Hand-over note: router builder, visit of this week

The customer builds CNC routers for joineries and sign shops. They want a water-cooled spindle motor with an ER20 collet chuck, to cut wood, plastics and some aluminium eight hours a day. They would take about 1,500 a year. It should sell in the middle of the market: sound bearings and a repairable build, no luxury.

**What it must do**
- Give at least 2 kW at the cutter from 10,000 to 18,000 rpm.
- Take 250 N sideways at the nut's face and 350 N along the axis when plunging.
- Hold shanks up to 13 mm, changed by hand with spanners. Chuck to ISO 15488, nut thread M25×1.5.
- Meet balance grade G2.5 at top speed.
- Keep fine MDF dust out of the bearings. Shop air is there at 4 bar, and they can spare 50 l/min.
- Allow new bearings to be fitted in an ordinary repair shop.

**What it must fit**
- A split clamp, 105 mm bore, gripping 150 mm of plain cylinder. The clamp covers the barrel, so water and power must leave at the upper end.
- No more than 380 mm from nut face to upper end, without cutter, hoses and plug, and no more than 14 kg.
- Their inverter: three-phase, up to 380 V, 10 A and 800 Hz, adjustable voltage curve, no speed feedback. The cable has four cores: three phases and earth.
- Their pump: 2 l/min of inhibited water against 1.5 bar, through 8×6 hose. The water circuit must stay tight at 4 bar. Air comes in 6 mm tube.

**Our side**
We have CNC turning and milling, grinding, a winding room, balancing and assembly. Regular suppliers do castings, forgings, stampings, sheet work, plastics and rubber, heat treatment, plating and anodising, and the trade catalogues cover bearings, seals and fittings.

# The design

**What the numbers ask for**

2 kW at 10,000 rpm is 1.9 N·m. I design for 2.2 kW from 9,000 to 21,000 rpm, so 2.3 N·m at the bottom and 1.0 N·m at the top. For cutting I take 300 N sideways at the nut's face and 400 N plunging.

The inverter has no speed feedback, which a permanent-magnet rotor would want, so I choose an induction motor with a copper cage. Six poles at 18,000 rpm need 900 Hz, beyond the inverter. Two poles need too much iron: with a 50 mm bore and 0.55 T peak in the gap, the ring behind the slots carries 0.55 × 25 / 5.5 = 2.5 T at its 5.5 mm depth, which is saturated. Four poles halve that to 1.25 T and need 600 Hz at 18,000 rpm, 700 Hz at 21,000.

The stator is 80 mm outside and 90 mm long, the rotor 49.4 mm, leaving a 0.3 mm gap. The shear stress at the rotor is 2.3 / (2π × 0.0247² × 0.09) = 6.7 kPa, modest for a water-cooled machine.

**Filling 105 mm**

From the stator's 40 mm radius to the jacket's 52.5 mm I have 12.5 mm: 9 mm of body wall, 1.5 mm of water and a 2 mm sleeve. The body is aluminium 6061. In steel its roughly 480 cm³ would add 2.5 kg and break the 14 kg limit. The sleeve is stainless 304, because it is wet inside and clamped outside.

The clamp blocks the barrel, so both hoses enter the rear cap. A two-start helix could carry water down and back, but it needs long milling. I prefer six ring channels, 18 mm wide, turned in the same chucking as the body's bores and joined by flats milled alternately above and below. Water first runs to the front through a 4 mm gun-drilled hole, 170 mm deep, and round a groove in the front housing's spigot, so it also cools the metal behind the front bearings. At 2 l/min, an estimated 400 W of loss warms it by 400 / (0.033 × 4,186) = 3 K.

The O-rings on spigot and sleeve have 2 mm cord in 1.5 mm of radial room, a 25% squeeze. Water that passes the spigot's second ring drains from a groove to a weep hole under the flange. A third ring keeps it from the winding.

**Holding the shaft**

The front bearings must pass over the M25 nose thread and a 27 mm neck with 24 mm spanner flats, so 30 mm is the next standard bore. Two sealed 7006C bearings sit in tandem, 20 mm apart on hardened spacers. An M30×1.5 locknut clamps the inner rings. The nose cap clamps the outer ones against the housing's shoulder, which takes the plunge.

With 300 N at the nut, the rear bearings see 300 × 83 / 196 = 127 N and the front pair 427 N. Bending at the spanner flats is 300 × 40 / 1,700 = 7 MPa.

At the rear go two 7004C bearings. Fixing them axially fails on heat: a shaft 40 K warmer than its housing grows 12×10⁻⁶ × 196 × 40 = 0.09 mm between the pairs. The pairs are set back to back, so that growth would take away the preload and leave the balls loose. I let the outer rings slide, with 1 mm of room before the cover, and push them rearward with three nested wave springs of 130 N each. That 390 N also preloads the front pair. A thrust washer, ground to thickness, sets the springs' room.

**Dust at the nose**

A rubber lip on the locknut's 38 mm neck would rub at 36 m/s at 18,000 rpm, far too fast. I use a stepped labyrinth fed with air. The gap is 0.4 mm towards the cutter and 0.15 mm towards the bearings, so most air leaves forwards. A 1 mm jet passes about 35 l/min at 4 bar (0.785 mm² × 5 bar absolute × 9 l/min for choked flow).

**Pieces and how they are made**

Fifteen hundred a year doesn't pay for casting dies, so most metal pieces are turned. The laminations are the exception: 90 / 0.35 is about 257 sheets per core, nearly 390,000 a year for each core, so both are stamped from M270-35A.

- The shaft is 31CrMoV9, turned, nitrided and ground, with grinding reliefs at its seats. The collet nut is hardened 42CrMo4; its eccentric lip draws the collet out.
- The front housing is 304, the rear bearing seat nickel-plated C45. Each has its bore and spigot ground in one holding, which keeps the two bearing pairs in line.
- Nose cap and rear cap are turned C45, nickel-plated. The bearing cover is 6061, the locknut 7075. The C45 retaining screw at the shaft's tail has a left-hand thread.
- The spacers are 100Cr6, ground as a pair to bring every front stack to 46 mm within 0.005 mm. Two bearings can be 0.2 mm or more short of their 26 mm, so the spacers start 0.6 mm over length. The thrust washer is laser-cut spring steel.
- Eighteen sawn copper bars are brazed into two turned end rings, then swaged tight through 1 mm slits in the core. Brass balance rings sit at both ends.
- Film liners and wedges, die-cut and folded, insulate 24 slots. The winding is inserted, laced and varnished.

I buy bearings, collet, springs, O-rings, screws, hose and air fittings, a flow switch for the return hose (not in the model yet), and the four-pin socket, which sits on a die-cut gasket.

**Order of assembly**

The cage is brazed and swaged, and the core ground and shrunk on the shaft between its balance rings; then the rotor is balanced. Front bearings, spacers, housing, nose cap and locknut follow, making one cartridge. The nose cap's spigot is ground to the housing's measured depth, to nip the 46 mm bearing stack by 0.02 mm.

Separately, the sleeve is shrunk over the body and its seals, then the wound stator and the rear seat are shrunk in and a set screw locks the seat. Only now is the jacket ground, true to both bores. The cartridge slides in from the front. Springs, washer, rear bearings, retaining screw and cover go in from behind. The wires are drawn through the rear cap and soldered to the socket outside, before the socket is screwed down. Fittings, collet and nut come last.

**Check against the brief**

- Clamp: met. The jacket is 105 mm, plain for about 170 mm ahead of the set screw's hole, where the clamp needs 150 mm. The air fitting reaches 54.8 mm from the axis, so the spindle enters the clamp rear end first, or with that fitting off.
- Length: met, 344 mm of the allowed 380 mm, with the dust cap on. Mass: met, about 12 kg.
- Chuck: met. ER20 cone, M25×1.5, and 13.5 mm of bore behind the cone for 13 mm shanks. Spanners fit 30 mm flats on the nut and 24 mm on the shaft.
- 2 kW from 10,000 to 18,000 rpm, eight hours a day: to be tested.
- Inverter: met on frequency (700 Hz plus slip, of 800 Hz), voltage (380 V) and the cable's four cores. The current, estimated at 7.3 A, is to be tested.
- Cutting forces: met for the shaft's strength, with at most 300 × 83 / 2,390 = 10 MPa in the 29 mm relief under the front bearings' rear end, or 31 MPa with a notch factor of 3, against some 400 MPa in fatigue; bearing life and stiffness at the nut are to be tested.
- Water: the drop at 2 l/min, estimated to be below the pump's 1.5 bar, is to be tested with the flow switch in the return hose. Tightness at 4 bar is to be tested, at 5 bar on every unit. Hoses fit 8×6.
- Air: met by calculation, 35 of 50 l/min, 6 mm tube. Dust exclusion: to be tested.
- Balance G2.5: to be tested on each rotor. The locknut takes grub screws for a later trim.
- New bearings: fit met by calculation, balance to be tested. An ordinary shop can reach them: the jacket is blown dry, the socket unsoldered, and screws in two jacking holes push the front unit out. A nose cap ground to the old front pair could miss a new one by 0.2 mm, ten times its nip. So a spare pair is sold with its own spacers, ground to the same 46 mm, and the old cap, itself ground to a stack of that tolerance, nips it by 0.02 ± 0.01 mm; this costs extra grinding. Whether a portable balancer and the locknut's grub screws then restore G2.5 has to be tested on a rebuilt spindle.
- Middle price: not costed; the cost at 1,500 a year must be worked out before release. Fitting spacers, nose cap and washer to each unit is hand work I accept for the bearings' sake.

Two weak spots remain. Only the springs resist a pull on the tool, an estimated 200 N at full side load, so steep up-cut tools need care. This stays open: the customer has yet to name their tools' greatest pull, and more than 200 N calls for stiffer springs. And nothing inside senses a lost water flow. As the aluminium body warms, it lets go of the steel inside it: the rear seat's shrink fit is lost at an estimated 85 °C and the stator's at 115 °C, both still to be tested. So a flow switch for the return hose, rated for 5 bar, is to come with each spindle, to stop the inverter when the water stops. It opens below 1 l/min, where the water warms by 6 K. If all 400 W stayed in the body's 1.3 kg of aluminium, it would warm by 400 / (1.3 × 900) = 0.3 K a second, so a stop within ten seconds is soon enough. The switch protects only once the customer has wired it, on two cores of its own, to stop the router's feed along with the inverter. I still have to ask whether they will; until they agree, the hazard isn't closed.

design.py (build123d, millimetres) builds the pieces and their assembly, and ends with product, the parts list, where each made piece names the folder of its shop programs. Its other words: bodies: what moves as one, the first standing still; joins: how the copies of a body hold; joints: a tree, each at 0 in the pose drawn; after: joints that move first; holds_by: the pair that keeps a setting, or hand, or load; loose: taken away before the rest moves; flexible: thin and springy; cables: drawn only; order: each copy with the way it comes from, and how far; show: about six seconds of the product at work; stands: false if it is held, hung or bolted down; mounted: what a wall, door or bench holds; set: formed after fitting; comes_out: pulls right out; along: threaded on before the wire is fixed; part_of: the larger machine; seat: steadied by a rider; in_place: wound, tied or threaded where it sits; yearly: how many are made in a year; spec: the ratings, loads, sizes and flows of such a product; turn: leaves its place by turning; harnesses: wires and cables with their ends, holds and runs, cut to length. Part 1 of 2:

FILE: design.py
"""Water-cooled ER20 router spindle: 2.2 kW, 380 V, four poles, 9,000 to 21,000 rpm."""
from math import cos, radians, sin, tan

from build123d import *


# A piece's z runs rearward along the spindle and its x points up; angles run from the top toward -y.
# Names ending in _X are stations behind the shaft's nose; those in _Z lie within a piece.
EDGE, SMALL_EDGE, THREAD_LEAD = 0.5, 0.3, 1
RELIEF_W, RELIEF_DEPTH = 2, 0.5  # grinding reliefs
SEAL_LEAD_L, SEAL_LEAD, SEAL_RAMP_L = 2, 0.7, 1.5  # lead-ins for O-rings
SLEEVE_SHRINK, STATOR_SHRINK, SEAT_SHRINK, ROTOR_SHRINK, BEARING_GRIP = 0.04, 0.05, 0.03, 0.045, 0.005  # on the diameter
SLIP, BEARING_PLAY, FLOAT_PLAY = 0.03, 0.01, 0.02  # on the diameter
SPIGOT_PLAY = 0.05  # the body's anodising and the sleeve's grip each take 0.02 of it
PITCH = {3: 0.5, 4: 0.7, 5: 0.8, 8: 1.25}
CORE = {3: 2.5, 4: 3.3, 5: 4.2, 8: 6.8}
CLEAR = {3: 3.4, 4: 4.5, 5: 5.5}
COUNTERBORE = {4: 7.5, 5: 9.5}
TAP_ROOM, DRILL_POINT, STEEP_POINT = 3, 140, 118  # pitches drilled under a thread; degrees

# Outside
JACKET_D, JACKET_L = 105, 184
CAP_X, CAP_D, CAP_L, CAP_EDGE = 30.5, 74, 15.5, 0.8
NOSE_D, NOSE_L, FLANGE_L = 77, 37, 11
REAR_L, REAR_ROUND = 33, 2.5
AXIS_H = JACKET_D / 2
HOUSING_X = CAP_X + CAP_L
SPIGOT_Z = NOSE_L + FLANGE_L
BODY_X = HOUSING_X + SPIGOT_Z
REAR_X = BODY_X + JACKET_L
END_X = REAR_X + REAR_L

# ER20 chuck, collet and nut to ISO 15488, thread M25x1.5
ER_D, ER_ANGLE, ER_SEAT_ANGLE = 20, 8, 30
ER_THREAD, ER_PITCH, ER_THREAD_L = 25, 1.5, 13.5
SHANK_ROOM_D, SHANK_ROOM_L = 13.5, 36
COLLET_D, COLLET_L, COLLET_GAUGE_Z = 21, 31.5, 11.2
COLLET_HEAD_L, COLLET_GROOVE_D, COLLET_GROOVE_W = 4.8, 17.4, 2.8
COLLET_BORE, COLLET_CLOSES, SLIT_W, SLIT_WEB, SLIT_PLANES = 8, 1, 0.5, 3, 8
NUT_D, NUT_L, NUT_FLATS, NUT_HEX_L, NUT_EDGE = 34, 19.5, 30, 12, 1
NUT_FACE_D, NUT_BEVEL_L = 28, 1.7
NUT_ROOM_D, NUT_RELIEF_D, NUT_RELIEF_W = 23.4, 25.4, 3
NUT_SEAT_L, LIP_Z, LIP_END_Z = 3.9, 5.1, 6.5
LIP_D, LIP_OFFSET, LIP_LEAD_L = 20.6, 1, 0.5  # the collet's head springs shut by 0.4 to pass
DIMPLE_Z, DIMPLE_DEPTH, DIMPLES = 15, 0.9, ((0, 4.5), (50, 3.3))  # angle, diameter
LIP_ANGLE = 16  # the lip's heavy side lies under the dimples
NUT_TURN, FLATS_TURN, AIR_TURN = 26, 17, 20
ER_TAPER, SEAT_TAPER = 2 * tan(radians(ER_ANGLE)), 2 * tan(radians(ER_SEAT_ANGLE))
NUT_STROKE = COLLET_CLOSES / ER_TAPER + COLLET_CLOSES / SEAT_TAPER
CONE_L = (ER_D - SHANK_ROOM_D) / ER_TAPER
COLLET_FACE_D = COLLET_D - SEAT_TAPER * COLLET_HEAD_L
COLLET_CONE_Z = COLLET_HEAD_L + COLLET_GROOVE_W
COLLET_CONE = [(ER_D - ER_TAPER * (z - COLLET_GAUGE_Z), z) for z in (COLLET_CONE_Z, COLLET_L)]
NUT_SEAT = [(COLLET_FACE_D + SEAT_TAPER * z, z) for z in (EDGE, NUT_SEAT_L)]

# Front bearings: two 7006C (ISO 15) in tandem
FRONT_BORE, FRONT_RING_D, FRONT_D, FRONT_W, RACE_STEP = 30, 39, 55, 13, 1.5
SPACER_L, SPACER_PLAY, COLLAR_D, SHOULDER_D, CAP_SPIGOT_L = 20, 0.04, 35, 50, 3
CAP_NIP = 0.02  # the nose cap's spigot is ground to nip the measured bearing stack by this
FRONT_X = HOUSING_X + CAP_SPIGOT_L
COLLAR_X = FRONT_X + 2 * FRONT_W + SPACER_L
SHOULDER_Z = COLLAR_X - HOUSING_X

# Locknut M30x1.5 and air seal
LOCK_THREAD, LOCK_PITCH, LOCK_RELIEF_D, LOCK_RELIEF_W = 30, 1.5, 27.8, 3
LOCK_TAKE_UP = 1  # the thread's relief runs this far under the bearing, so the nut seats on the ring
LOCK_D, LOCK_HEAD_L, LOCK_NECK_D = 48, 6, 38
PIN_HOLES, PIN_PCD, PIN_D, PIN_DEPTH = 4, 39, 3.5, 4
TRIM_CIRCLE, TRIM_SCREW, TRIM_TAP = (PIN_PCD, 4, 45), 3, 3  # for grub screws, if the balance needs a trim after running in
OUTER_GAP, INNER_GAP, FACE_GAP = 0.4, 0.15, 0.5
AIR_GROOVE_D, AIR_GROOVE_W, AIR_GROOVE_Z = 43, 4, 11
AIR_D, AIR_PLUG, AIR_PLUG_L, AIR_PLUG_TAP = 2.5, 3, 3, 4.1
JET_D = 1  # meters the sealing air to 35 l/min at 4 bar
AIR_SEAL, AIR_SEAL_SEAT = (3, 1), (5.2, 0.8)  # bore, cord; diameter, depth
AIR_PORT_Z, AIR_PORT_TAP, AIR_PORT_DEPTH = 29, 8.4, 9.8
LOCK_X = CAP_X + FACE_GAP
LOCK_L = FRONT_X - LOCK_X
CAP_RECESS_L = LOCK_HEAD_L + 2 * FACE_GAP

# Motor
VOLTS, AMPS, WATTS = 380, 7.3, 2200  # fuses and overload trip are the inverter's
BASE_VOLTS, BASE_HZ = 270, 300  # the inverter's slope, up to the full voltage
CORE_X, CORE_L, STATOR_D, STATOR_BORE, AIR_GAP, SHEET_T = 144, 90, 80, 50, 0.3, 0.35
SLOTS, TOOTH_W, SLOT_MOUTH, SLOT_TOP_R, SLOT_FLOOR_R, SLOT_ROUND = 24, 3, 2, 26, 34.5, 1.5
LINER_T, LINER_CUFF, WEDGE_H, WEDGE_ROUND = 0.25, 3, 3.5, 0.5
COIL_D, COIL_BORE, COIL_END_L, COIL_ROUND = 72, 54, 15, 3
BARS, BAR_D, BAR_HOLE, BAR_PCD, BAR_SLIT, SWAGE = 18, 4, 4.1, 43, 1, 0.8
RING_D, RING_BORE, RING_L, ROTOR_BORE = 49, 36, 6, 28
BALANCE_D, BALANCE_T = 48, 5
STATOR_LEAD, STATOR_LEAD_L, HONE_RELIEF_W = 0.4, 1.5, 5
ROTOR_D = STATOR_BORE - 2 * AIR_GAP
BALANCE_L = RING_L + FACE_GAP + BALANCE_T
CORE_Z = CORE_X - BODY_X
LINER_L = CORE_L + 2 * LINER_CUFF
LINER_X = CORE_X - LINER_CUFF

# Rear bearings: two 7004C (ISO 15), sprung rearward
BACK_BORE, BACK_RING_D, BACK_D, BACK_W, BACK_FLOAT = 20, 28, 42, 12, 1
SEAT_TIP_D, SEAT_NOSE_D, SEAT_NOSE_L, SEAT_SPIGOT_L = 46, 54, 11, 13
SEAT_FLANGE_D, SEAT_FLANGE_L, REGISTER_D, REGISTER_L = 100.6, 6, 74, 3
SEAT_LIP_D, SPRING_ROOM, WASHER_D, WASHER_BORE, WASHER_T = 32, 3, 41.6, 35, 2
SPRINGS, WAVES, SPRING_D, SPRING_BORE, SPRING_T, SPRING_PRESS = 3, 3, 41, 34, 0.6, 0.2
KEEPER_THREAD, KEEPER_L, KEEPER_TAP, KEEPER_HEAD_L = 8, 17, 19, 4  # left-hand
KEEPER_RELIEF_D, KEEPER_RELIEF_W, KEEPER_PIN_PCD = 6.2, 2.5, 17
COVER_D, COVER_L, COVER_ROOM_D, COVER_ROOM_L = 56, 7, 36, 4.5
LEAD_HOLE, LEAD_R, LEAD_ANGLE = 7, 32, 300
KEEPER_TRIM_CIRCLE = (KEEPER_PIN_PCD, *TRIM_CIRCLE[1:])
SEAT_FLANGE_Z = SEAT_NOSE_L + SEAT_SPIGOT_L
REGISTER_Z = SEAT_FLANGE_Z + SEAT_FLANGE_L
SEAT_L = REGISTER_Z + REGISTER_L
BODY_L = JACKET_L - SEAT_FLANGE_L
COVER_X = REAR_X + REGISTER_L
SEAT_X = COVER_X - SEAT_L
KEEPER_X = COVER_X - BACK_FLOAT
BACK_X = KEEPER_X - 2 * BACK_W
SPRING_X = BACK_X - WASHER_T - SPRING_ROOM
SEAT_LIP_L = SPRING_X - SEAT_X

# Shaft
NECK_X, NECK_D, SHAFT_FLATS, FLATS_END_X = 15.5, 27, 24, 29
TAIL_D = 25
CENTRE_D, CENTRE_CONE_L, CENTRE_BORE, CENTRE_L = 12.2, 3.3, 8.4, 6  # tapped centre to DIN 332-D M8
JOURNAL_X = FRONT_X + LOCK_TAKE_UP
ROTOR_X, TAIL_X = CORE_X - BALANCE_L, CORE_X + CORE_L + BALANCE_L
SHAFT_L = KEEPER_X - FACE_GAP
JOURNAL_D, ROTOR_SEAT_D, TAIL_JOURNAL_D = FRONT_BORE + BEARING_GRIP, ROTOR_BORE + ROTOR_SHRINK, BACK_BORE + BEARING_GRIP

# Water jacket
SLEEVE_BORE, SPIGOT_D, SPIGOT_L = 101, 78, 28
STOP_D, STOP_L, STOP_ROOM_D, SLEEVE_MOUTH_D = 103.2, 1.5, 103.4, 102.2  # the body's collar, on which the hot sleeve lands
SLEEVE_SHY = 0.2  # at each end, so that the end screws close the joints and not the sleeve
CHANNELS, CHANNEL_D, CHANNEL_W, CHANNEL_Z, CHANNEL_PITCH = 6, 98, 18, 18, 24
WATER_D, WATER_RING_Z, WATER_RING_D, WATER_RING_W, OUTLET_Z = 4, 11, 72, 5, 150
CORD, SEAL_GROOVE_W, SPIGOT_GROOVE_D = 2, 2.7, 75
SPIGOT_SEALS_Z, SLEEVE_SEALS_Z = (4.5, 17, 25), (5.5, 162)
SPIGOT_SEAL_BORE, SLEEVE_SEAL_BORE = 73, 95  # as sold: they are stretched 3% onto their grooves
# What passes the spigot's second seal drains to the flange's underside, and the third keeps it from the winding
WEEP_Z, WEEP_GROOVE_D, WEEP_GROOVE_W, WEEP_D, WEEP_OUTLET_Z = 21, 76, 3, 2.5, 44
WEEP_CIRCLE, WEEP_L, WEEP_PLUG, WEEP_PLUG_L, WEEP_PLUG_TAP = (63, 1, 180), 33, 4, 4, 5.5
PORT_SEAL, PORT_SEAL_SEAT = (4.5, 1.5), (7.6, 1.15)
PIPE_D, PIPE_PITCH, PIPE_CORE = 9.73, 0.907, 8.8  # G1/8 to ISO 228
PORT_PCD = 81
PORT_TAP, PORT_DEPTH, TRANSFER_DEPTH = 9, 17, 22
BODY_D, STATOR_SEAT_D = SLEEVE_BORE + SLEEVE_SHRINK, STATOR_D - STATOR_SHRINK
SEAT_D = STATOR_SEAT_D + SEAT_SHRINK
INLET_L, OUTLET_L = [BODY_L - z + WATER_RING_W / 2 + EDGE for z in (WATER_RING_Z, OUTLET_Z)]
WEEP_MOUTHS = (WEEP_GROOVE_D, SPIGOT_Z + WEEP_Z), (JACKET_D, WEEP_OUTLET_Z)
# A ramped recess lets the spigot's O-rings pass the water ports uncut
PORT_RECESS = [(SPIGOT_D + 2 * depth, WATER_RING_Z + side * (WATER_RING_W / 2 + ramp))
               for side, depth, ramp in ((-1, 0, SEAL_RAMP_L), (-1, SEAL_LEAD, 0), (1, SEAL_LEAD, 0), (1, 0, SEAL_RAMP_L))]
# Flats that lead the water into each channel, in turn below and above: side, from, to
CROSSINGS = [(-1, WATER_RING_Z - WATER_RING_W / 2, CHANNEL_Z)] + [
    ((-1) ** i, CHANNEL_Z + i * CHANNEL_PITCH + CHANNEL_W, CHANNEL_Z + (i + 1) * CHANNEL_PITCH) for i in range(CHANNELS - 1)]

# Screws: circles are (diameter, count, first angle)
CAP_CIRCLE, CAP_SCREW, CAP_SCREW_L, CAP_SINK, CAP_TAP = (63, 6, 30), 4, 20, 4.5, 10.5
FLANGE_CIRCLE, BODY_SCREW, FLANGE_SCREW_L, FLANGE_SINK, BODY_TAP = (89, 6, 30), 5, 16, 5.5, 12.5
REAR_CIRCLE, REAR_SCREW_L, REAR_SINK = (91, 6, 30), 40, 9
COVER_CIRCLE, COVER_SCREW, COVER_SCREW_L, COVER_TAP = (49, 3, 0), 3, 12, 6.5
JACK_CIRCLE = (FLANGE_CIRCLE[0], 2, 60)
WATER_CIRCLE, AIR_CIRCLE, PORT_CIRCLE = (REAR_CIRCLE[0], 2, 0), (CAP_CIRCLE[0], 1, 0), (PORT_PCD, 2, 0)
SET_SCREW, SET_Z, SET_ANGLE, SET_HOLE = 4, 173, 57, 4.2
SET_SCREW_L, SET_POCKET, SET_TIP_R = 16, 4.5, 36  # pins sleeve, body and bearing seat together
EARTH_CIRCLE, EARTH_SCREW, EARTH_SCREW_L, EARTH_TAP = (48, 1, 90), 4, 6, 6.6
STAR_D, STAR_BORE, STAR_T, LUG_T = 8, 4.3, 0.5, 0.8

# Rear cap and socket
ROOM_MOUTH_L, ROOM_TAPER_Z, ROOM_D, ROOM_L, SOCKET_HOLE = 8, 14, 64, 22, 20
SOCKET_W, SOCKET_T, SOCKET_ROUND, SOCKET_HOLES, GASKET_T = 35, 2, 3.5, 28, 1
SOCKET_SCREW, SOCKET_SCREW_L, SOCKET_TAP = 3, 8, 6.5
BARREL_D, BARREL_L = 21, 13
BARREL_BORE, INSERT_D, INSERT_L = 18, 18, 5
CONTACT_CIRCLE, CONTACT_D, CONTACT_L, CUP_L = (9, 4, 0), 2.5, 11, 9
DUST_Z, DUST_D, DUST_L, DUST_ROUND, DUST_NECK_D, DUST_NECK_L = 6.5, 24.5, 8.5, 1.2, 8, 2
DUST_BORE = 20.4  # stretched over the barrel
STUD_NECK_D, STUD_NECK_L, STUD_D, STUD_L = 4.5, 1.2, 5.8, 4
GASKET_SQUEEZE = 0.2
SOCKET_X = END_X + GASKET_T - GASKET_SQUEEZE
STUD_X = SOCKET_X + DUST_Z + DUST_L + DUST_NECK_L

# Fittings
FITTING_FLATS = 12
FITTING_THREAD_L, FITTING_BORE = 7.5, 4.5
UNION_HEX_L, UNION_THREAD, UNION_THREAD_Z, NIPPLE_D, NIPPLE_Z = 3.5, 10, 9, 6.4, 15
UNION_PITCH = 1
HOSE_NUT_Z, HOSE_NUT_FLATS, HOSE_NUT_HEX_L, HOSE_NUT_L, HOSE_NUT_TIP_D, HOSE_D = 4, 13, 5, 10.5, 11, 8.2
AIR_HEX_R, AIR_HEX_L, AIR_BODY_L, TUBE_D = 40.5, 8.5, 10.5, 6
BUTTON_D, BUTTON_T, BUTTON_STEM_D, BUTTON_STEM_L, BUTTON_LIFT = 13, 2.8, 8.5, 4, 1
BARB_D, BARB_L = 9.3, 1


def section(*corners):
    """Half section to revolve, through (diameter, z) corners."""
    with BuildSketch(Plane.XZ) as half:
        with BuildLine():
            Polyline([(d / 2, z) for d, z in corners], close=True)
        make_face()
    return half.sketch


def to_axis(*corners):
    return section((0, corners[0][1]), *corners, (0, corners[-1][1]))


def stepped(start, *steps):
    """Half section of a row of cylinders, each given as (diameter, z of its end)."""
    starts = [start] + [z for _, z in steps]
    return to_axis(*[corner for (d, end), z in zip(steps, starts) for corner in ((d, z), (d, end))])


def band(bore, d, z, width):
    return section((bore, z), (d, z), (d, z + width), (bore, z + width))


def relief(floor, z, width):
    """Half section of a round-cornered groove in the shaft."""
    with BuildSketch(Plane.XZ) as groove:
        with Locations((floor / 2, z)):
            RectangleRounded(COLLAR_D, width, RELIEF_DEPTH, align=Align.MIN)
    return groove.sketch


def rims(piece, *circles):
    """The circular edges at each (diameter, z)."""
    return [e for e in piece.edges().filter_by(GeomType.CIRCLE)
            if any(abs(2 * e.radius - d) < 0.1 and abs(e.arc_center.Z - z) < 0.01 for d, z in circles)]


def circle(pcd, count, start=0):
    return PolarLocations(pcd / 2, count, start)


def front(z=0):
    """A face that looks toward the nose."""
    return Location((0, 0, z), (180, 0, 0))


def radial(r, z, angle=0):
    """A face that looks away from the axis."""
    return Rot(Z=angle) * Location((r, 0, z), (0, 90, 0))


def on_front(pattern, z=0):
    return [place * front(z) for place in circle(*pattern)]


def on_back(pattern, z):
    return [place * Pos(Z=z) for place in circle(*pattern)]


def drill(places, d, depth, thread=None, thread_l=0, point=DRILL_POINT):
    """Blind holes with the drill's point, tapped at the mouth if a thread is given."""
    mouth = [(thread, 0), (thread, -thread_l), (d, -thread_l)] if thread else [(d, 0)]
    with BuildPart() as tool:
        revolve(section((0, 0), *mouth, (d, -depth), (0, -depth - d / 2 / tan(radians(point / 2)))))
    with Locations(places):
        add(tool.part, mode=Mode.SUBTRACT)


def tap(places, size, depth):
    drill(places, CORE[size], depth + TAP_ROOM * PITCH[size], size, depth)


def hexagon(flats, length):
    """A fitting's hexagon with turned-off corners."""
    with BuildPart() as nut:
        with BuildSketch():
            RegularPolygon(flats / 2, 6, major_radius=False)
        extrude(amount=length)
        revolve(to_axis((flats - EDGE, 0), (1.12 * flats, THREAD_LEAD), (1.12 * flats, length - EDGE), (flats - EDGE, length)),
                mode=Mode.INTERSECT)
    return nut.part


def ring(bore, d, length, edge=0):
    with BuildPart() as tube:
        revolve(band(bore, d, 0, length))
        if edge:
            chamfer(tube.edges().filter_by(GeomType.CIRCLE), edge)
    return tube.part


def slot_half_width(r, inset=0):
    """Half the width of a stator slot between parallel teeth."""
    half_pitch = radians(180 / SLOTS)
    return r * tan(half_pitch) - (TOOTH_W / 2 + inset) / cos(half_pitch)


def slot_corners(inset, *radii):
    flank = [(r, slot_half_width(r, inset)) for r in radii]
    return [(r, -y) for r, y in flank] + flank[::-1]


def slot(inset=0, top=SLOT_TOP_R):
    """A stator slot, with its flanks and floor moved in by inset."""
    with BuildSketch() as room:
        Polygon(*slot_corners(inset, top, SLOT_FLOOR_R - inset), align=None)
        fillet(room.vertices().group_by(Axis.X)[-1], SLOT_ROUND - inset)
    return room.sketch


def slot_top(inset=0):
    """The top of a lined slot, under the tooth lips, moved in by inset."""
    with BuildSketch() as room:
        Polygon(*slot_corners(LINER_T + inset, SLOT_TOP_R + inset, SLOT_TOP_R + WEDGE_H), align=None)
        fillet(room.vertices().group_by(Axis.X)[0], WEDGE_ROUND - inset)
    return room.sketch


def make_shaft():
    with BuildPart() as shaft:
        revolve(stepped(0, (ER_THREAD, NECK_X), (NECK_D, LOCK_X), (LOCK_THREAD, JOURNAL_X), (JOURNAL_D, COLLAR_X), (COLLAR_D, ROTOR_X),
                        (ROTOR_SEAT_D, TAIL_X), (TAIL_D, BACK_X), (TAIL_JOURNAL_D, SHAFT_L)))
        chamfer(rims(shaft, (ER_THREAD, 0), (LOCK_THREAD, LOCK_X)), THREAD_LEAD)
        chamfer(rims(shaft, (NECK_D, NECK_X), (ROTOR_SEAT_D, TAIL_X), (TAIL_JOURNAL_D, SHAFT_L)), EDGE)
        revolve(relief(LOCK_RELIEF_D, JOURNAL_X - LOCK_RELIEF_W, LOCK_RELIEF_W), mode=Mode.SUBTRACT)
        for d, z in (FRONT_BORE, COLLAR_X - RELIEF_W), (ROTOR_BORE, ROTOR_X), (BACK_BORE, BACK_X):
            revolve(relief(d - 2 * RELIEF_DEPTH, z, RELIEF_W), mode=Mode.SUBTRACT)
        revolve(to_axis((ER_D, 0), (SHANK_ROOM_D, CONE_L)), mode=Mode.SUBTRACT)  # ER20 cone
        drill([front()], SHANK_ROOM_D, SHANK_ROOM_L)
        tap([Pos(Z=SHAFT_L)], KEEPER_THREAD, KEEPER_TAP)
        revolve(to_axis((CENTRE_BORE, SHAFT_L - CENTRE_L), (CENTRE_BORE, SHAFT_L - CENTRE_CONE_L), (CENTRE_D, SHAFT_L)), mode=Mode.SUBTRACT)
        with BuildSketch(Plane.XY.offset(NECK_X)):  # spanner flats
            with GridLocations(SHAFT_FLATS + NECK_D, 0, 2, 1):
                Rectangle(NECK_D, NECK_D)
        extrude(amount=FLATS_END_X - NECK_X, mode=Mode.SUBTRACT)
    return shaft.part


def make_collet_nut():
    with BuildPart() as nut:
        revolve(to_axis((NUT_FACE_D, 0), (NUT_D, NUT_BEVEL_L), (NUT_D, NUT_L)))
        chamfer(rims(nut, (NUT_D, NUT_L)), NUT_EDGE)
        with BuildSketch():
            Circle(NUT_D)
            RegularPolygon(NUT_FLATS / 2, 6, major_radius=False, mode=Mode.SUBTRACT)
        extrude(amount=NUT_HEX_L, mode=Mode.SUBTRACT)
        revolve(to_axis((NUT_SEAT[0][0], 0), *NUT_SEAT), mode=Mode.SUBTRACT)
        revolve(stepped(NUT_SEAT_L, (NUT_ROOM_D, LIP_Z)), mode=Mode.SUBTRACT)
        revolve(stepped(LIP_END_Z, (NUT_RELIEF_D, LIP_END_Z + NUT_RELIEF_W), (ER_THREAD, NUT_L)), mode=Mode.SUBTRACT)
        with Locations(on_back((2 * LIP_OFFSET, 1, LIP_ANGLE + 180), LIP_END_Z)):  # eccentric lip that keeps the collet and draws it out
            CounterSinkHole(LIP_D / 2, (LIP_D + SEAT_TAPER * LIP_LEAD_L) / 2, LIP_END_Z - LIP_Z, 2 * ER_SEAT_ANGLE)
        for angle, d in DIMPLES:  # balancing dimples
            drill([radial(NUT_D / 2, DIMPLE_Z, angle)], d, DIMPLE_DEPTH, point=STEEP_POINT)
    return nut.part


def make_locknut():
    with BuildPart() as nut:
        revolve(stepped(0, (LOCK_D, LOCK_HEAD_L), (LOCK_NECK_D, LOCK_L)))
        chamfer(rims(nut, (LOCK_D, 0), (LOCK_NECK_D, LOCK_L)), EDGE)
        Hole(LOCK_THREAD / 2)
        drill(on_front((PIN_PCD, PIN_HOLES)), PIN_D, PIN_DEPTH)
        tap(on_front(TRIM_CIRCLE), TRIM_SCREW, TRIM_TAP)
    return nut.part


def make_retaining_screw():
    with BuildPart() as screw:
        revolve(stepped(-KEEPER_L, (KEEPER_THREAD, -KEEPER_RELIEF_W), (KEEPER_RELIEF_D, 0), (TAIL_D, KEEPER_HEAD_L)))
        chamfer(rims(screw, (KEEPER_THREAD, -KEEPER_L)), THREAD_LEAD)
        chamfer(rims(screw, (TAIL_D, KEEPER_HEAD_L)), EDGE)
        with circle(KEEPER_PIN_PCD, 2):
            Hole(PIN_D / 2)
        with circle(*KEEPER_TRIM_CIRCLE):
            Hole(TRIM_SCREW / 2)
    return screw.part


def make_inner_spacer():
    return ring(FRONT_BORE + SPACER_PLAY, COLLAR_D, SPACER_L, SMALL_EDGE)


def make_outer_spacer():
    return ring(SHOULDER_D, FRONT_D - SPACER_PLAY, SPACER_L, SMALL_EDGE)


def make_thrust_washer():
    return ring(WASHER_BORE, WASHER_D, WASHER_T)


def cage_plate(bore, d, length):
    with BuildPart() as plate:
        with BuildSketch():
            Circle(d / 2)
            Circle(bore / 2, mode=Mode.SUBTRACT)
            with circle(BAR_PCD, BARS):
                Circle(BAR_HOLE / 2, mode=Mode.SUBTRACT)
        extrude(amount=length)
    return plate.part


def make_rotor_core(stock=0):
    plate = cage_plate(ROTOR_BORE - 2 * stock, ROTOR_D + 2 * stock, CORE_L)
    with BuildPart() as core:
        add(plate)
        with BuildSketch():  # open slots, so that the flux can't bypass the bars
            with circle(ROTOR_D, BARS):
                Rectangle(BAR_D, BAR_SLIT)
        extrude(amount=CORE_L, mode=Mode.SUBTRACT)
    return core.part


def make_end_ring():
    return cage_plate(RING_BORE, RING_D, RING_L)


def make_rotor_bar(swaged=True):
    with BuildPart() as bar:
        revolve(stepped(0, (BAR_D, CORE_L + 2 * RING_L)))
        if swaged:  # a blade, pressed down the core's slit, spreads the bar tight in its slot
            revolve(stepped(RING_L, (BAR_HOLE, RING_L + CORE_L)))
            with Locations((BAR_HOLE / 2, 0, RING_L + CORE_L / 2)):
                Box(2 * SWAGE, SWAGE, CORE_L, mode=Mode.SUBTRACT)
    return bar.part


def make_balance_ring():
    """Its hub bears on the core, inside the end ring; its rim is drilled as each rotor's balance needs."""
    with BuildPart() as disc:
        revolve(stepped(0, (COLLAR_D, BALANCE_L - BALANCE_T), (BALANCE_D, BALANCE_L)))
        Hole(ROTOR_BORE / 2)
        chamfer(rims(disc, (ROTOR_BORE, 0), (ROTOR_BORE, BALANCE_L), (BALANCE_D, BALANCE_L)), EDGE)
    return disc.part


def make_stator_core(stock=0):
    room = slot()
    with BuildPart() as core:
        with BuildSketch():
            Circle(STATOR_D / 2 + stock)
            Circle(STATOR_BORE / 2 - stock, mode=Mode.SUBTRACT)
            with PolarLocations(0, SLOTS):
                add(room, mode=Mode.SUBTRACT)
            with circle(STATOR_BORE, SLOTS):
                Rectangle(2 * SLOT_MOUTH, SLOT_MOUTH, mode=Mode.SUBTRACT)
        extrude(amount=CORE_L)
    return core.part


def make_slot_liner():
    with BuildPart() as liner:
        extrude(slot(), LINER_L)
        extrude(slot(LINER_T), LINER_L, mode=Mode.SUBTRACT)
    return liner.part


def make_slot_wedge():
    """A channel of the liner's film, whose legs lap inside the liner's."""
    with BuildPart() as wedge:
        extrude(slot_top(), LINER_L)
        extrude(slot_top(LINER_T), LINER_L, mode=Mode.SUBTRACT)
    return wedge.part


def make_winding():
    """Three phases in star, as the room that they fill."""
    room = slot_top(LINER_T) + slot(LINER_T, SLOT_TOP_R + WEDGE_H)
    with BuildPart() as winding:
        for z in -COIL_END_L, LINER_L:
            revolve(band(COIL_BORE, COIL_D, z, COIL_END_L))
        ends = winding.edges().group_by(Axis.Z)
        fillet(ends[0] + ends[-1], COIL_ROUND)
        with BuildSketch():
            with PolarLocations(0, SLOTS):
                add(room)
        extrude(amount=LINER_L)
    return winding.part


def make_nose_cap():
    end = CAP_L + CAP_SPIGOT_L + CAP_NIP
    with BuildPart() as cap:
        revolve(stepped(0, (CAP_D, CAP_L), (FRONT_D - SLIP, end)))
        revolve(stepped(0, (LOCK_D + 2 * OUTER_GAP, CAP_RECESS_L), (LOCK_NECK_D + 2 * OUTER_GAP, AIR_GROOVE_Z - AIR_GROOVE_W / 2),
                        (AIR_GROOVE_D, AIR_GROOVE_Z + AIR_GROOVE_W / 2), (LOCK_NECK_D + 2 * INNER_GAP, end - 2 * FACE_GAP),
                        (SHOULDER_D, end)), mode=Mode.SUBTRACT)  # labyrinth with its air groove
        chamfer(rims(cap, (CAP_D, 0)), CAP_EDGE)
        chamfer(rims(cap, (CAP_D, CAP_L), (FRONT_D, end)), SMALL_EDGE)
        with Locations(on_front(CAP_CIRCLE)):
            CounterBoreHole(CLEAR[CAP_SCREW] / 2, COUNTERBORE[CAP_SCREW] / 2, CAP_SINK)
        drill([radial(CAP_D / 2, AIR_GROOVE_Z)], AIR_D, (CAP_D - LOCK_NECK_D) / 2, AIR_PLUG, AIR_PLUG_TAP)
        drill(on_back(AIR_CIRCLE, CAP_L), JET_D, CAP_L - AIR_GROOVE_Z)
    return cap.part


def make_front_housing():
    end = SPIGOT_Z + SPIGOT_L
    with BuildPart() as housing:
        revolve(stepped(0, (NOSE_D, NOSE_L), (JACKET_D, SPIGOT_Z), (SPIGOT_D - SPIGOT_PLAY, end)))
        revolve(stepped(0, (FRONT_D + BEARING_PLAY, SHOULDER_Z - RELIEF_W), (FRONT_D + 2 * RELIEF_DEPTH, SHOULDER_Z),
                        (SHOULDER_D, end)), mode=Mode.SUBTRACT)
        chamfer(rims(housing, (NOSE_D, 0), (JACKET_D, NOSE_L), (SPIGOT_D, end)), CAP_EDGE)
        chamfer(rims(housing, (FRONT_D, 0), (JACKET_D, SPIGOT_Z)), SMALL_EDGE)
        revolve(band(WATER_RING_D, JACKET_D, SPIGOT_Z + WATER_RING_Z - WATER_RING_W / 2, WATER_RING_W), mode=Mode.SUBTRACT)
        for z in SPIGOT_SEALS_Z:
            revolve(band(SPIGOT_GROOVE_D, JACKET_D, SPIGOT_Z + z - SEAL_GROOVE_W / 2, SEAL_GROOVE_W), mode=Mode.SUBTRACT)
        revolve(band(WEEP_GROOVE_D, JACKET_D, SPIGOT_Z + WEEP_Z - WEEP_GROOVE_W / 2, WEEP_GROOVE_W), mode=Mode.SUBTRACT)
        drill(on_back(WEEP_CIRCLE, end), CORE[WEEP_PLUG], WEEP_L, WEEP_PLUG, WEEP_PLUG_TAP)
        for d, z in WEEP_MOUTHS:
            drill([radial(d / 2, z, WEEP_CIRCLE[2])], WEEP_D, (d - WEEP_CIRCLE[0]) / 2)
        with Locations(on_front(FLANGE_CIRCLE, NOSE_L)):
            CounterBoreHole(CLEAR[BODY_SCREW] / 2, COUNTERBORE[BODY_SCREW] / 2, FLANGE_SINK)
        with circle(*JACK_CIRCLE):  # tapped for jacking screws
            Hole(BODY_SCREW / 2)
        tap(on_front(CAP_CIRCLE), CAP_SCREW, CAP_TAP)
        drill(on_front(AIR_CIRCLE), AIR_D, AIR_PORT_Z - AIR_D)
        with Locations(on_front(AIR_CIRCLE)):
            Hole(AIR_SEAL_SEAT[0] / 2, AIR_SEAL_SEAT[1])
        with Locations(radial(NOSE_D / 2, AIR_PORT_Z)):  # air port, Rp1/8 to ISO 7
            CounterBoreHole(PIPE_CORE / 2, PIPE_D / 2, AIR_PORT_TAP, AIR_PORT_DEPTH)
    return housing.part


def make_body():
    inlet, outlet = on_back(WATER_CIRCLE, BODY_L)
    with BuildPart() as body:
        revolve(stepped(0, (STOP_D, STOP_L), (BODY_D, BODY_L)))
        revolve(stepped(0, (SPIGOT_D, CORE_Z), (STATOR_D + 2 * RELIEF_DEPTH, CORE_Z + HONE_RELIEF_W), (STATOR_SEAT_D, BODY_L)), mode=Mode.SUBTRACT)
        chamfer(rims(body, (STOP_D, 0), (BODY_D, BODY_L)), SMALL_EDGE)
        revolve(to_axis((STATOR_SEAT_D, BODY_L - STATOR_LEAD_L), (STATOR_SEAT_D + 2 * STATOR_LEAD, BODY_L)), mode=Mode.SUBTRACT)
        revolve(to_axis((SPIGOT_D + 2 * SEAL_LEAD, 0), (SPIGOT_D, SEAL_LEAD_L)), mode=Mode.SUBTRACT)
        revolve(to_axis(*PORT_RECESS), mode=Mode.SUBTRACT)
        for i in range(CHANNELS):
            revolve(band(CHANNEL_D, JACKET_D, CHANNEL_Z + i * CHANNEL_PITCH, CHANNEL_W), mode=Mode.SUBTRACT)
        for z in SLEEVE_SEALS_Z:
            revolve(band(CHANNEL_D, JACKET_D, z - SEAL_GROOVE_W / 2, SEAL_GROOVE_W), mode=Mode.SUBTRACT)
        for side, start, end in CROSSINGS:
            with Locations((side * CHANNEL_D, 0, (start + end) / 2)):
                Box(CHANNEL_D, CHANNEL_D, end - start, mode=Mode.SUBTRACT)
        drill([inlet], WATER_D, INLET_L, point=STEEP_POINT)
        drill([outlet], WATER_D, OUTLET_L)
        with Locations(inlet, outlet):
            Hole(PORT_SEAL_SEAT[0] / 2, PORT_SEAL_SEAT[1])
        with Locations(radial(0, WATER_RING_Z)):  # to and from the front housing's water ring
            Hole(WATER_RING_W / 2)
        drill([radial(CHANNEL_D / 2, OUTLET_Z, 180)], WATER_RING_W, (CHANNEL_D - WATER_CIRCLE[0]) / 2)
        tap(on_front(FLANGE_CIRCLE) + on_back(REAR_CIRCLE, BODY_L), BODY_SCREW, BODY_TAP)
        with Locations(radial(BODY_D / 2, SET_Z, SET_ANGLE)):
            Hole(SET_SCREW / 2, SET_SCREW_L)
    return body.part


def make_sleeve():
    end = JACKET_L - SLEEVE_SHY
    with BuildPart() as sleeve:
        revolve(stepped(SLEEVE_SHY, (JACKET_D, end)))
        revolve(to_axis((STOP_ROOM_D, 0), (STOP_ROOM_D, STOP_L), (SLEEVE_MOUTH_D, STOP_L),
                        (SLEEVE_BORE, STOP_L + SEAL_LEAD_L), (SLEEVE_BORE, end)), mode=Mode.SUBTRACT)
        chamfer(rims(sleeve, (JACKET_D, SLEEVE_SHY), (JACKET_D, end)), SMALL_EDGE)
        with Locations(radial(JACKET_D / 2, SET_Z, SET_ANGLE)):
            Hole(SET_HOLE / 2, SET_SCREW_L)
    return sleeve.part


def make_bearing_seat():
    """Its spigot is tight in the stator's bore, and the rear screws clamp its flange between body and cap."""
    with BuildPart() as seat:
        revolve(to_axis((SEAT_TIP_D, 0), (SEAT_NOSE_D, SEAT_NOSE_L)))
        revolve(stepped(SEAT_NOSE_L, (SEAT_D, SEAT_FLANGE_Z - RELIEF_W), (STATOR_D - 2 * RELIEF_DEPTH, SEAT_FLANGE_Z),
                        (SEAT_FLANGE_D, REGISTER_Z), (REGISTER_D - 2 * SLIP, SEAT_L)))
        revolve(stepped(0, (SEAT_LIP_D, SEAT_LIP_L), (BACK_D + 2 * RELIEF_DEPTH, SEAT_LIP_L + RELIEF_W),
                        (BACK_D + FLOAT_PLAY, SEAT_L)), mode=Mode.SUBTRACT)
        chamfer(rims(seat, (SEAT_D, SEAT_NOSE_L), (REGISTER_D, SEAT_L), (BACK_D, SEAT_L)), EDGE)
        with circle(*REAR_CIRCLE):
            Hole(CLEAR[BODY_SCREW] / 2)
        with circle(*WATER_CIRCLE):
            Hole(WATER_D / 2)
        tap(on_back(COVER_CIRCLE, SEAT_L), COVER_SCREW, COVER_TAP)
        with PolarLocations(LEAD_R, 1, LEAD_ANGLE):
            Hole(LEAD_HOLE / 2)
        with Locations(radial(SEAT_D / 2, BODY_X + SET_Z - SEAT_X, SET_ANGLE)):
            Hole(SET_POCKET / 2, SEAT_D / 2 - SET_TIP_R)
    return seat.part


def make_bearing_cover():
    with BuildPart() as cover:
        revolve(stepped(0, (COVER_D, COVER_L)))
        chamfer(rims(cover, (COVER_D, COVER_L)), CAP_EDGE)
        revolve(stepped(0, (COVER_ROOM_D, COVER_ROOM_L)), mode=Mode.SUBTRACT)
        with circle(*COVER_CIRCLE):
            Hole(CLEAR[COVER_SCREW] / 2)
    return cover.part


def make_rear_cap():
    with BuildPart() as cap:
        revolve(stepped(0, (JACKET_D, REAR_L)))
        fillet(rims(cap, (JACKET_D, REAR_L)), REAR_ROUND)
        revolve(to_axis((REGISTER_D, 0), (REGISTER_D, ROOM_MOUTH_L), (ROOM_D, ROOM_TAPER_Z), (ROOM_D, ROOM_L)), mode=Mode.SUBTRACT)
        Hole(SOCKET_HOLE / 2)
        chamfer(rims(cap, (JACKET_D, 0), (REGISTER_D, 0), (SOCKET_HOLE, ROOM_L)), SMALL_EDGE)
        with Locations(on_back(REAR_CIRCLE, REAR_L)):
            CounterBoreHole(CLEAR[BODY_SCREW] / 2, COUNTERBORE[BODY_SCREW] / 2, REAR_SINK)
        drill(on_back(PORT_CIRCLE, REAR_L), PIPE_CORE, PORT_DEPTH, PIPE_D, PORT_TAP)  # G1/8 water ports
        drill(on_front(WATER_CIRCLE), WATER_D, TRANSFER_DEPTH)
        with Locations(on_front(WATER_CIRCLE)):
            Hole(PORT_SEAL_SEAT[0] / 2, PORT_SEAL_SEAT[1])
        tap(socket_screws(REAR_L), SOCKET_SCREW, SOCKET_TAP)
        tap(on_front(EARTH_CIRCLE, ROOM_L), EARTH_SCREW, EARTH_TAP)
    return cap.part


def socket_screws(z):
    return [place * Pos(Z=z) for place in GridLocations(SOCKET_HOLES, SOCKET_HOLES, 2, 2)]


def socket_flange():
    with BuildSketch() as flange:
        RectangleRounded(SOCKET_W, SOCKET_W, SOCKET_ROUND)
        with Locations(socket_screws(0)):
            Circle(CLEAR[SOCKET_SCREW] / 2, mode=Mode.SUBTRACT)
    return flange.sketch


def make_gasket():
    with BuildPart() as gasket:
        extrude(socket_flange(), GASKET_T)
        Hole(SOCKET_HOLE / 2)
    return gasket.part


# Bought parts: balls, seals, the air fitting's grab ring and inner hexagon, and the socket's thread stay undrawn
def make_bearing_inner(bore, shoulder, width):
    """Angular contact: the high shoulder, at z = 0, thrusts the outer ring toward +z."""
    with BuildPart() as inner:
        revolve(stepped(0, (shoulder, width / 2), (shoulder - RACE_STEP, width)))
        Hole(bore / 2)
        chamfer(rims(inner, (bore, 0), (bore, width)), SMALL_EDGE)
    return inner.part


def make_bearing_outer(shoulder, d, width):
    with BuildPart() as outer:
        revolve(stepped(0, (d, width)))
        revolve(stepped(0, (shoulder, width / 2), (shoulder - RACE_STEP, width)), mode=Mode.SUBTRACT)
        chamfer(rims(outer, (d, 0), (d, width)), SMALL_EDGE)
    return outer.part


def make_collet():
    with BuildPart() as collet:
        revolve(to_axis((COLLET_FACE_D, 0), (COLLET_D, COLLET_HEAD_L), (COLLET_GROOVE_D, COLLET_HEAD_L),
                        (COLLET_GROOVE_D, COLLET_CONE_Z), *COLLET_CONE))
        Hole(COLLET_BORE / 2)
        for i in range(SLIT_PLANES):  # slits from each end in turn
            with BuildSketch(Plane.XY.offset(i % 2 * SLIT_WEB)):
                Rectangle(NUT_D, SLIT_W, rotation=i * 180 / SLIT_PLANES)
            extrude(amount=COLLET_L - SLIT_WEB, mode=Mode.SUBTRACT)
    return collet.part


def make_socket():
    with BuildPart() as socket:
        extrude(socket_flange(), SOCKET_T)
        revolve(band(BARREL_BORE, BARREL_D, 0, BARREL_L))
        revolve(stepped(-INSERT_L, (INSERT_D, 0)))
        with BuildSketch(Plane.XY.offset(-CUP_L)):
            with circle(*CONTACT_CIRCLE):
                Circle(CONTACT_D / 2)
        extrude(amount=CUP_L + CONTACT_L)
    return socket.part


def make_dust_cap():
    with BuildPart() as cap:
        revolve(stepped(0, (DUST_D, DUST_L), (DUST_NECK_D, DUST_L + DUST_NECK_L)))
        fillet(rims(cap, (DUST_D, DUST_L)), DUST_ROUND)
        fillet(rims(cap, (DUST_D, 0)), EDGE)
        revolve(stepped(0, (DUST_BORE, BARREL_L - DUST_Z)), mode=Mode.SUBTRACT)
        Hole(STUD_NECK_D / 2)
    return cap.part


def make_tether_stud():
    with BuildPart() as stud:
        revolve(stepped(SOCKET_X + BARREL_L - STUD_X, (STUD_NECK_D, STUD_NECK_L), (STUD_D, STUD_L)))
        fillet(rims(stud, (STUD_D, STUD_L)), DUST_ROUND)
    return stud.part


def make_water_fitting():
    with BuildPart() as fitting:
        add(hexagon(FITTING_FLATS, UNION_HEX_L))
        revolve(stepped(-FITTING_THREAD_L, (PIPE_D, 0), (UNION_THREAD, UNION_THREAD_Z), (NIPPLE_D, NIPPLE_Z)))
        chamfer(rims(fitting, (NIPPLE_D, NIPPLE_Z), (PIPE_D, -FITTING_THREAD_L)), EDGE)
        Hole(FITTING_BORE / 2)
    return fitting.part


def make_hose_nut():
    with BuildPart() as nut:
        add(hexagon(HOSE_NUT_FLATS, HOSE_NUT_HEX_L))
        revolve(to_axis((HOSE_NUT_FLATS - EDGE, HOSE_NUT_HEX_L), (HOSE_NUT_TIP_D, HOSE_NUT_L)))
        fillet(rims(nut, (HOSE_NUT_TIP_D, HOSE_NUT_L)), CAP_EDGE)
        revolve(stepped(0, (UNION_THREAD, HOSE_NUT_HEX_L + THREAD_LEAD), (HOSE_D, HOSE_NUT_L)), mode=Mode.SUBTRACT)
    return nut.part


def make_air_fitting():
    with BuildPart() as fitting:
        add(hexagon(FITTING_FLATS, AIR_HEX_L))
        revolve(stepped(-FITTING_THREAD_L, (PIPE_D, AIR_HEX_L), (FITTING_FLATS - EDGE, AIR_BODY_L)))
        fillet(rims(fitting, (FITTING_FLATS - EDGE, AIR_BODY_L)), DUST_ROUND)
        revolve(stepped(-FITTING_THREAD_L, (FITTING_BORE, -THREAD_LEAD), (TUBE_D, AIR_BODY_L - BUTTON_STEM_L),
                        (BUTTON_STEM_D, AIR_BODY_L)), mode=Mode.SUBTRACT)  # push-in 6
        revolve(band(TUBE_D, BARB_D, AIR_BODY_L - BUTTON_STEM_L, BARB_L + BUTTON_LIFT), mode=Mode.SUBTRACT)
    return fitting.part


def make_release_ring():
    with BuildPart() as button:
        revolve(stepped(-BUTTON_STEM_L, (BARB_D, BARB_L - BUTTON_STEM_L), (BUTTON_STEM_D, 0), (BUTTON_D, BUTTON_T)))
        fillet(rims(button, (BUTTON_D, 0), (BUTTON_D, BUTTON_T)), DUST_ROUND)
        Hole(TUBE_D / 2)
    return button.part


def make_wave_spring():
    """One of a nested stack, which stands SPRING_PRESS taller than its room at each end."""
    rise = (SPRING_ROOM - SPRINGS * SPRING_T) / 2 + SPRING_PRESS
    angles = [radians(a) for a in range(0, 360, 10)]
    edges = [Edge.make_spline([(d / 2 * cos(a), d / 2 * sin(a), rise * (1 - cos(WAVES * a))) for a in angles], periodic=True)
             for d in (SPRING_BORE, SPRING_D)]
    with BuildPart() as spring:
        add(Solid.extrude(Face.make_surface_from_curves(*edges), (0, 0, SPRING_T)))
    return spring.part


def make_o_ring(bore, cord):
    with BuildPart() as seal:
        Torus((bore + cord) / 2, cord / 2)
    return seal.part


def make_cap_screw(size, length):
    head, key = {4: (7, 3), 5: (8.5, 4)}[size]
    with BuildPart() as screw:
        revolve(stepped(-length, (size, 0), (head, size)))
        chamfer(rims(screw, (size, -length), (head, size)), size / 10)
        with BuildSketch(Plane.XY.offset(size)):
            RegularPolygon(key / 2, 6, major_radius=False)
        extrude(amount=-0.55 * size, mode=Mode.SUBTRACT)
    return screw.part


def make_pan_screw(size, length):
    head, height = {3: (5.6, 2.4), 4: (8, 3.1)}[size]
    with BuildPart() as screw:
        revolve(stepped(-length, (size, 0), (head, height)))
        fillet(rims(screw, (head, height)), height / 2)
        with BuildSketch(Plane.XY.offset(height)):
            for angle in 0, 90:
                Rectangle(size, size / 4, rotation=angle)
        extrude(amount=-height / 2, mode=Mode.SUBTRACT)
    return screw.part


def make_set_screw(size, length):
    with BuildPart() as screw:
        revolve(stepped(-length, (size, 0)))
        chamfer(rims(screw, (size, -length)), size / 8)
        with BuildSketch():
            RegularPolygon(size / 4, 6, major_radius=False)
        extrude(amount=-size / 2, mode=Mode.SUBTRACT)
    return screw.part


def at(x, turn=0):
    """Lays a piece on the spindle's axis at station x."""
    return Plane((x, 0, AXIS_H), x_dir=(0, 0, 1), z_dir=(1, 0, 0)).location * Rot(Z=turn)


def outward(angle, r=1):
    return [0, -r * sin(radians(angle)), r * cos(radians(angle))]


def point(x, r=0, angle=0):
    _, y, z = outward(angle, r)
    return [x, y, AXIS_H + z]


def copies(name, count):
    return [f"{name}-{i + 1}" for i in range(count)]

if __name__ == "__main__":
    bar, end_ring, liner, wedge = make_rotor_bar(), make_end_ring(), make_slot_liner(), make_slot_wedge()
    front_bearings = [at(FRONT_X), at(COLLAR_X - FRONT_W)]
    back_bearings = [at(x) * front() for x in (BACK_X + BACK_W, KEEPER_X)]  # back to back with the front pair
    air_port = at(HOUSING_X) * radial(AIR_HEX_R, AIR_PORT_Z)
    port_seals = BODY_X + BODY_L - PORT_SEAL_SEAT[1] / 2, REAR_X + PORT_SEAL_SEAT[1] / 2
    assembly = Compound(children=[
        at(BODY_X) * make_body(),  # Body-1
        at(BODY_X) * make_sleeve(),  # Sleeve-1
        *[at(BODY_X + z) * make_o_ring(CHANNEL_D, CORD) for z in SLEEVE_SEALS_Z],  # Sleeve O-ring
        at(CORE_X) * make_stator_core(),  # Stator core-1
        *[at(LINER_X) * place * liner for place in PolarLocations(0, SLOTS)],  # Slot liner
        *[at(LINER_X) * place * wedge for place in PolarLocations(0, SLOTS)],  # Slot wedge
        at(LINER_X) * make_winding(),  # Winding-1
        at(0, FLATS_TURN) * make_shaft(),  # Shaft-1
        at(CORE_X) * make_rotor_core(),  # Rotor core-1
        *[at(CORE_X - RING_L) * place * bar for place in circle(BAR_PCD, BARS)],  # Rotor bar
        *[at(x) * end_ring for x in (CORE_X - RING_L, CORE_X + CORE_L)],  # End ring
        *[place * make_balance_ring() for place in (at(CORE_X) * front(), at(CORE_X + CORE_L))],  # Balance ring
        at(-COLLET_GAUGE_Z, NUT_TURN) * make_collet(),  # Collet-1
        at(-COLLET_GAUGE_Z, NUT_TURN) * make_collet_nut(),  # Collet nut-1
        at(LOCK_X) * make_locknut(),  # Locknut-1
        *[place * make_bearing_inner(FRONT_BORE, FRONT_RING_D, FRONT_W) for place in front_bearings],  # Front bearing inner
        *[place * make_bearing_outer(FRONT_RING_D, FRONT_D, FRONT_W) for place in front_bearings],  # Front bearing outer
        at(FRONT_X + FRONT_W) * make_inner_spacer(),  # Inner spacer-1
        at(FRONT_X + FRONT_W) * make_outer_spacer(),  # Outer spacer-1
        at(HOUSING_X) * make_front_housing(),  # Front housing-1
        *[at(BODY_X + z) * make_o_ring(SPIGOT_GROOVE_D, CORD) for z in SPIGOT_SEALS_Z],  # Housing O-ring
        at(BODY_X) * on_back(WEEP_CIRCLE, SPIGOT_L - SMALL_EDGE)[0] * make_set_screw(WEEP_PLUG, WEEP_PLUG_L),  # Weep plug-1
        *[at(HOUSING_X + NOSE_L) * place * make_cap_screw(BODY_SCREW, FLANGE_SCREW_L)
          for place in on_front(FLANGE_CIRCLE, FLANGE_SINK)],  # Flange screw
        at(CAP_X) * make_nose_cap(),  # Nose cap-1
        *[at(CAP_X) * place * make_cap_screw(CAP_SCREW, CAP_SCREW_L) for place in on_front(CAP_CIRCLE, CAP_SINK)],  # Nose screw
        at(HOUSING_X + AIR_SEAL_SEAT[1] / 2) * Pos(X=AIR_CIRCLE[0] / 2) * make_o_ring(*AIR_SEAL),  # Air O-ring-1
        at(CAP_X) * radial(CAP_D / 2 - SMALL_EDGE, AIR_GROOVE_Z) * make_set_screw(AIR_PLUG, AIR_PLUG_L),  # Air plug-1
        air_port * Rot(Z=AIR_TURN) * make_air_fitting(),  # Air fitting-1
        air_port * Pos(Z=AIR_BODY_L + BUTTON_LIFT) * make_release_ring(),  # Release ring-1
        at(SEAT_X) * make_bearing_seat(),  # Bearing seat-1
        at(BODY_X) * radial(SET_TIP_R + SET_SCREW_L, SET_Z, SET_ANGLE) * make_set_screw(SET_SCREW, SET_SCREW_L),  # Set screw-1
        *[at(SPRING_X - SPRING_PRESS + i * SPRING_T) * make_wave_spring() for i in range(SPRINGS)],  # Wave spring
        at(BACK_X - WASHER_T) * make_thrust_washer(),  # Thrust washer-1
        *[place * make_bearing_inner(BACK_BORE, BACK_RING_D, BACK_W) for place in back_bearings],  # Rear bearing inner
        *[place * make_bearing_outer(BACK_RING_D, BACK_D, BACK_W) for place in back_bearings],  # Rear bearing outer
        at(KEEPER_X) * make_retaining_screw(),  # Retaining screw-1
        at(COVER_X) * make_bearing_cover(),  # Bearing cover-1
        *[at(COVER_X) * place * make_pan_screw(COVER_SCREW, COVER_SCREW_L) for place in on_back(COVER_CIRCLE, COVER_L)],  # Cover screw
        at(REAR_X) * make_rear_cap(),  # Rear cap-1
        *[at(x) * place * make_o_ring(*PORT_SEAL) for x in port_seals for place in circle(*WATER_CIRCLE)],  # Port O-ring
        *[at(END_X) * place * make_cap_screw(BODY_SCREW, REAR_SCREW_L) for place in on_back(REAR_CIRCLE, -REAR_SINK)],  # Rear screw
        *[at(END_X) * place * make_water_fitting() for place in circle(*PORT_CIRCLE)],  # Water fitting
        *[at(END_X + HOSE_NUT_Z) * place * make_hose_nut() for place in circle(*PORT_CIRCLE)],  # Hose nut
        at(END_X) * make_gasket(),  # Gasket-1
        at(SOCKET_X) * make_socket(),  # Socket-1
        *[at(SOCKET_X) * place * make_pan_screw(SOCKET_SCREW, SOCKET_SCREW_L) for place in socket_screws(SOCKET_T)],  # Socket screw
        at(SOCKET_X + DUST_Z) * make_dust_cap(),  # Dust cap-1
        at(STUD_X) * make_tether_stud(),  # Tether stud-1
        at(REAR_X) * on_front(EARTH_CIRCLE, ROOM_L)[0] * ring(STAR_BORE, STAR_D, STAR_T),  # Star washer-1
        at(REAR_X) * on_front(EARTH_CIRCLE, ROOM_L - STAR_T - LUG_T)[0] * make_pan_screw(EARTH_SCREW, EARTH_SCREW_L),  # Earth screw-1
    ])

FORE, AFT, UP = [-1, 0, 0], [1, 0, 0], [0, 0, 1]
FRONT_BEARING = {"bought": "angular contact ball bearing 7006C P4 sealed 30x55x13", "material": "bearing steel 100Cr6", "finish": "steel"}
BACK_BEARING = {"bought": "angular contact ball bearing 7004C P4 sealed 20x42x12", "material": "bearing steel 100Cr6", "finish": "steel"}
AIR_FITTING = "push-in fitting R1/8 with sealant and inner hexagon, for tube 6"
WATER_FITTING = "push-on hose fitting G1/8 for hose 8x6, with nut"
DUST_CAP = "push-on dust cap with tether, sold with the socket"
COIL_END_X, CUP_X, FLOOR_X = LINER_X + LINER_L + COIL_END_L, SOCKET_X - CUP_L, REAR_X + ROOM_L
CONTACT_R, EARTH_R, LIP_SIDE = CONTACT_CIRCLE[0] / 2, EARTH_CIRCLE[0] / 2, NUT_TURN + LIP_ANGLE


def thread(male, d, pitch, start, end, place=Location()):
    return {"male": male, "d": d, "pitch": pitch, "from": list((place * Pos(Z=start)).position), "to": list((place * Pos(Z=end)).position)}


def made(folder, material, finish, *threads):
    return {"folder": folder, "material": material, "finish": finish, "threads": list(threads)}
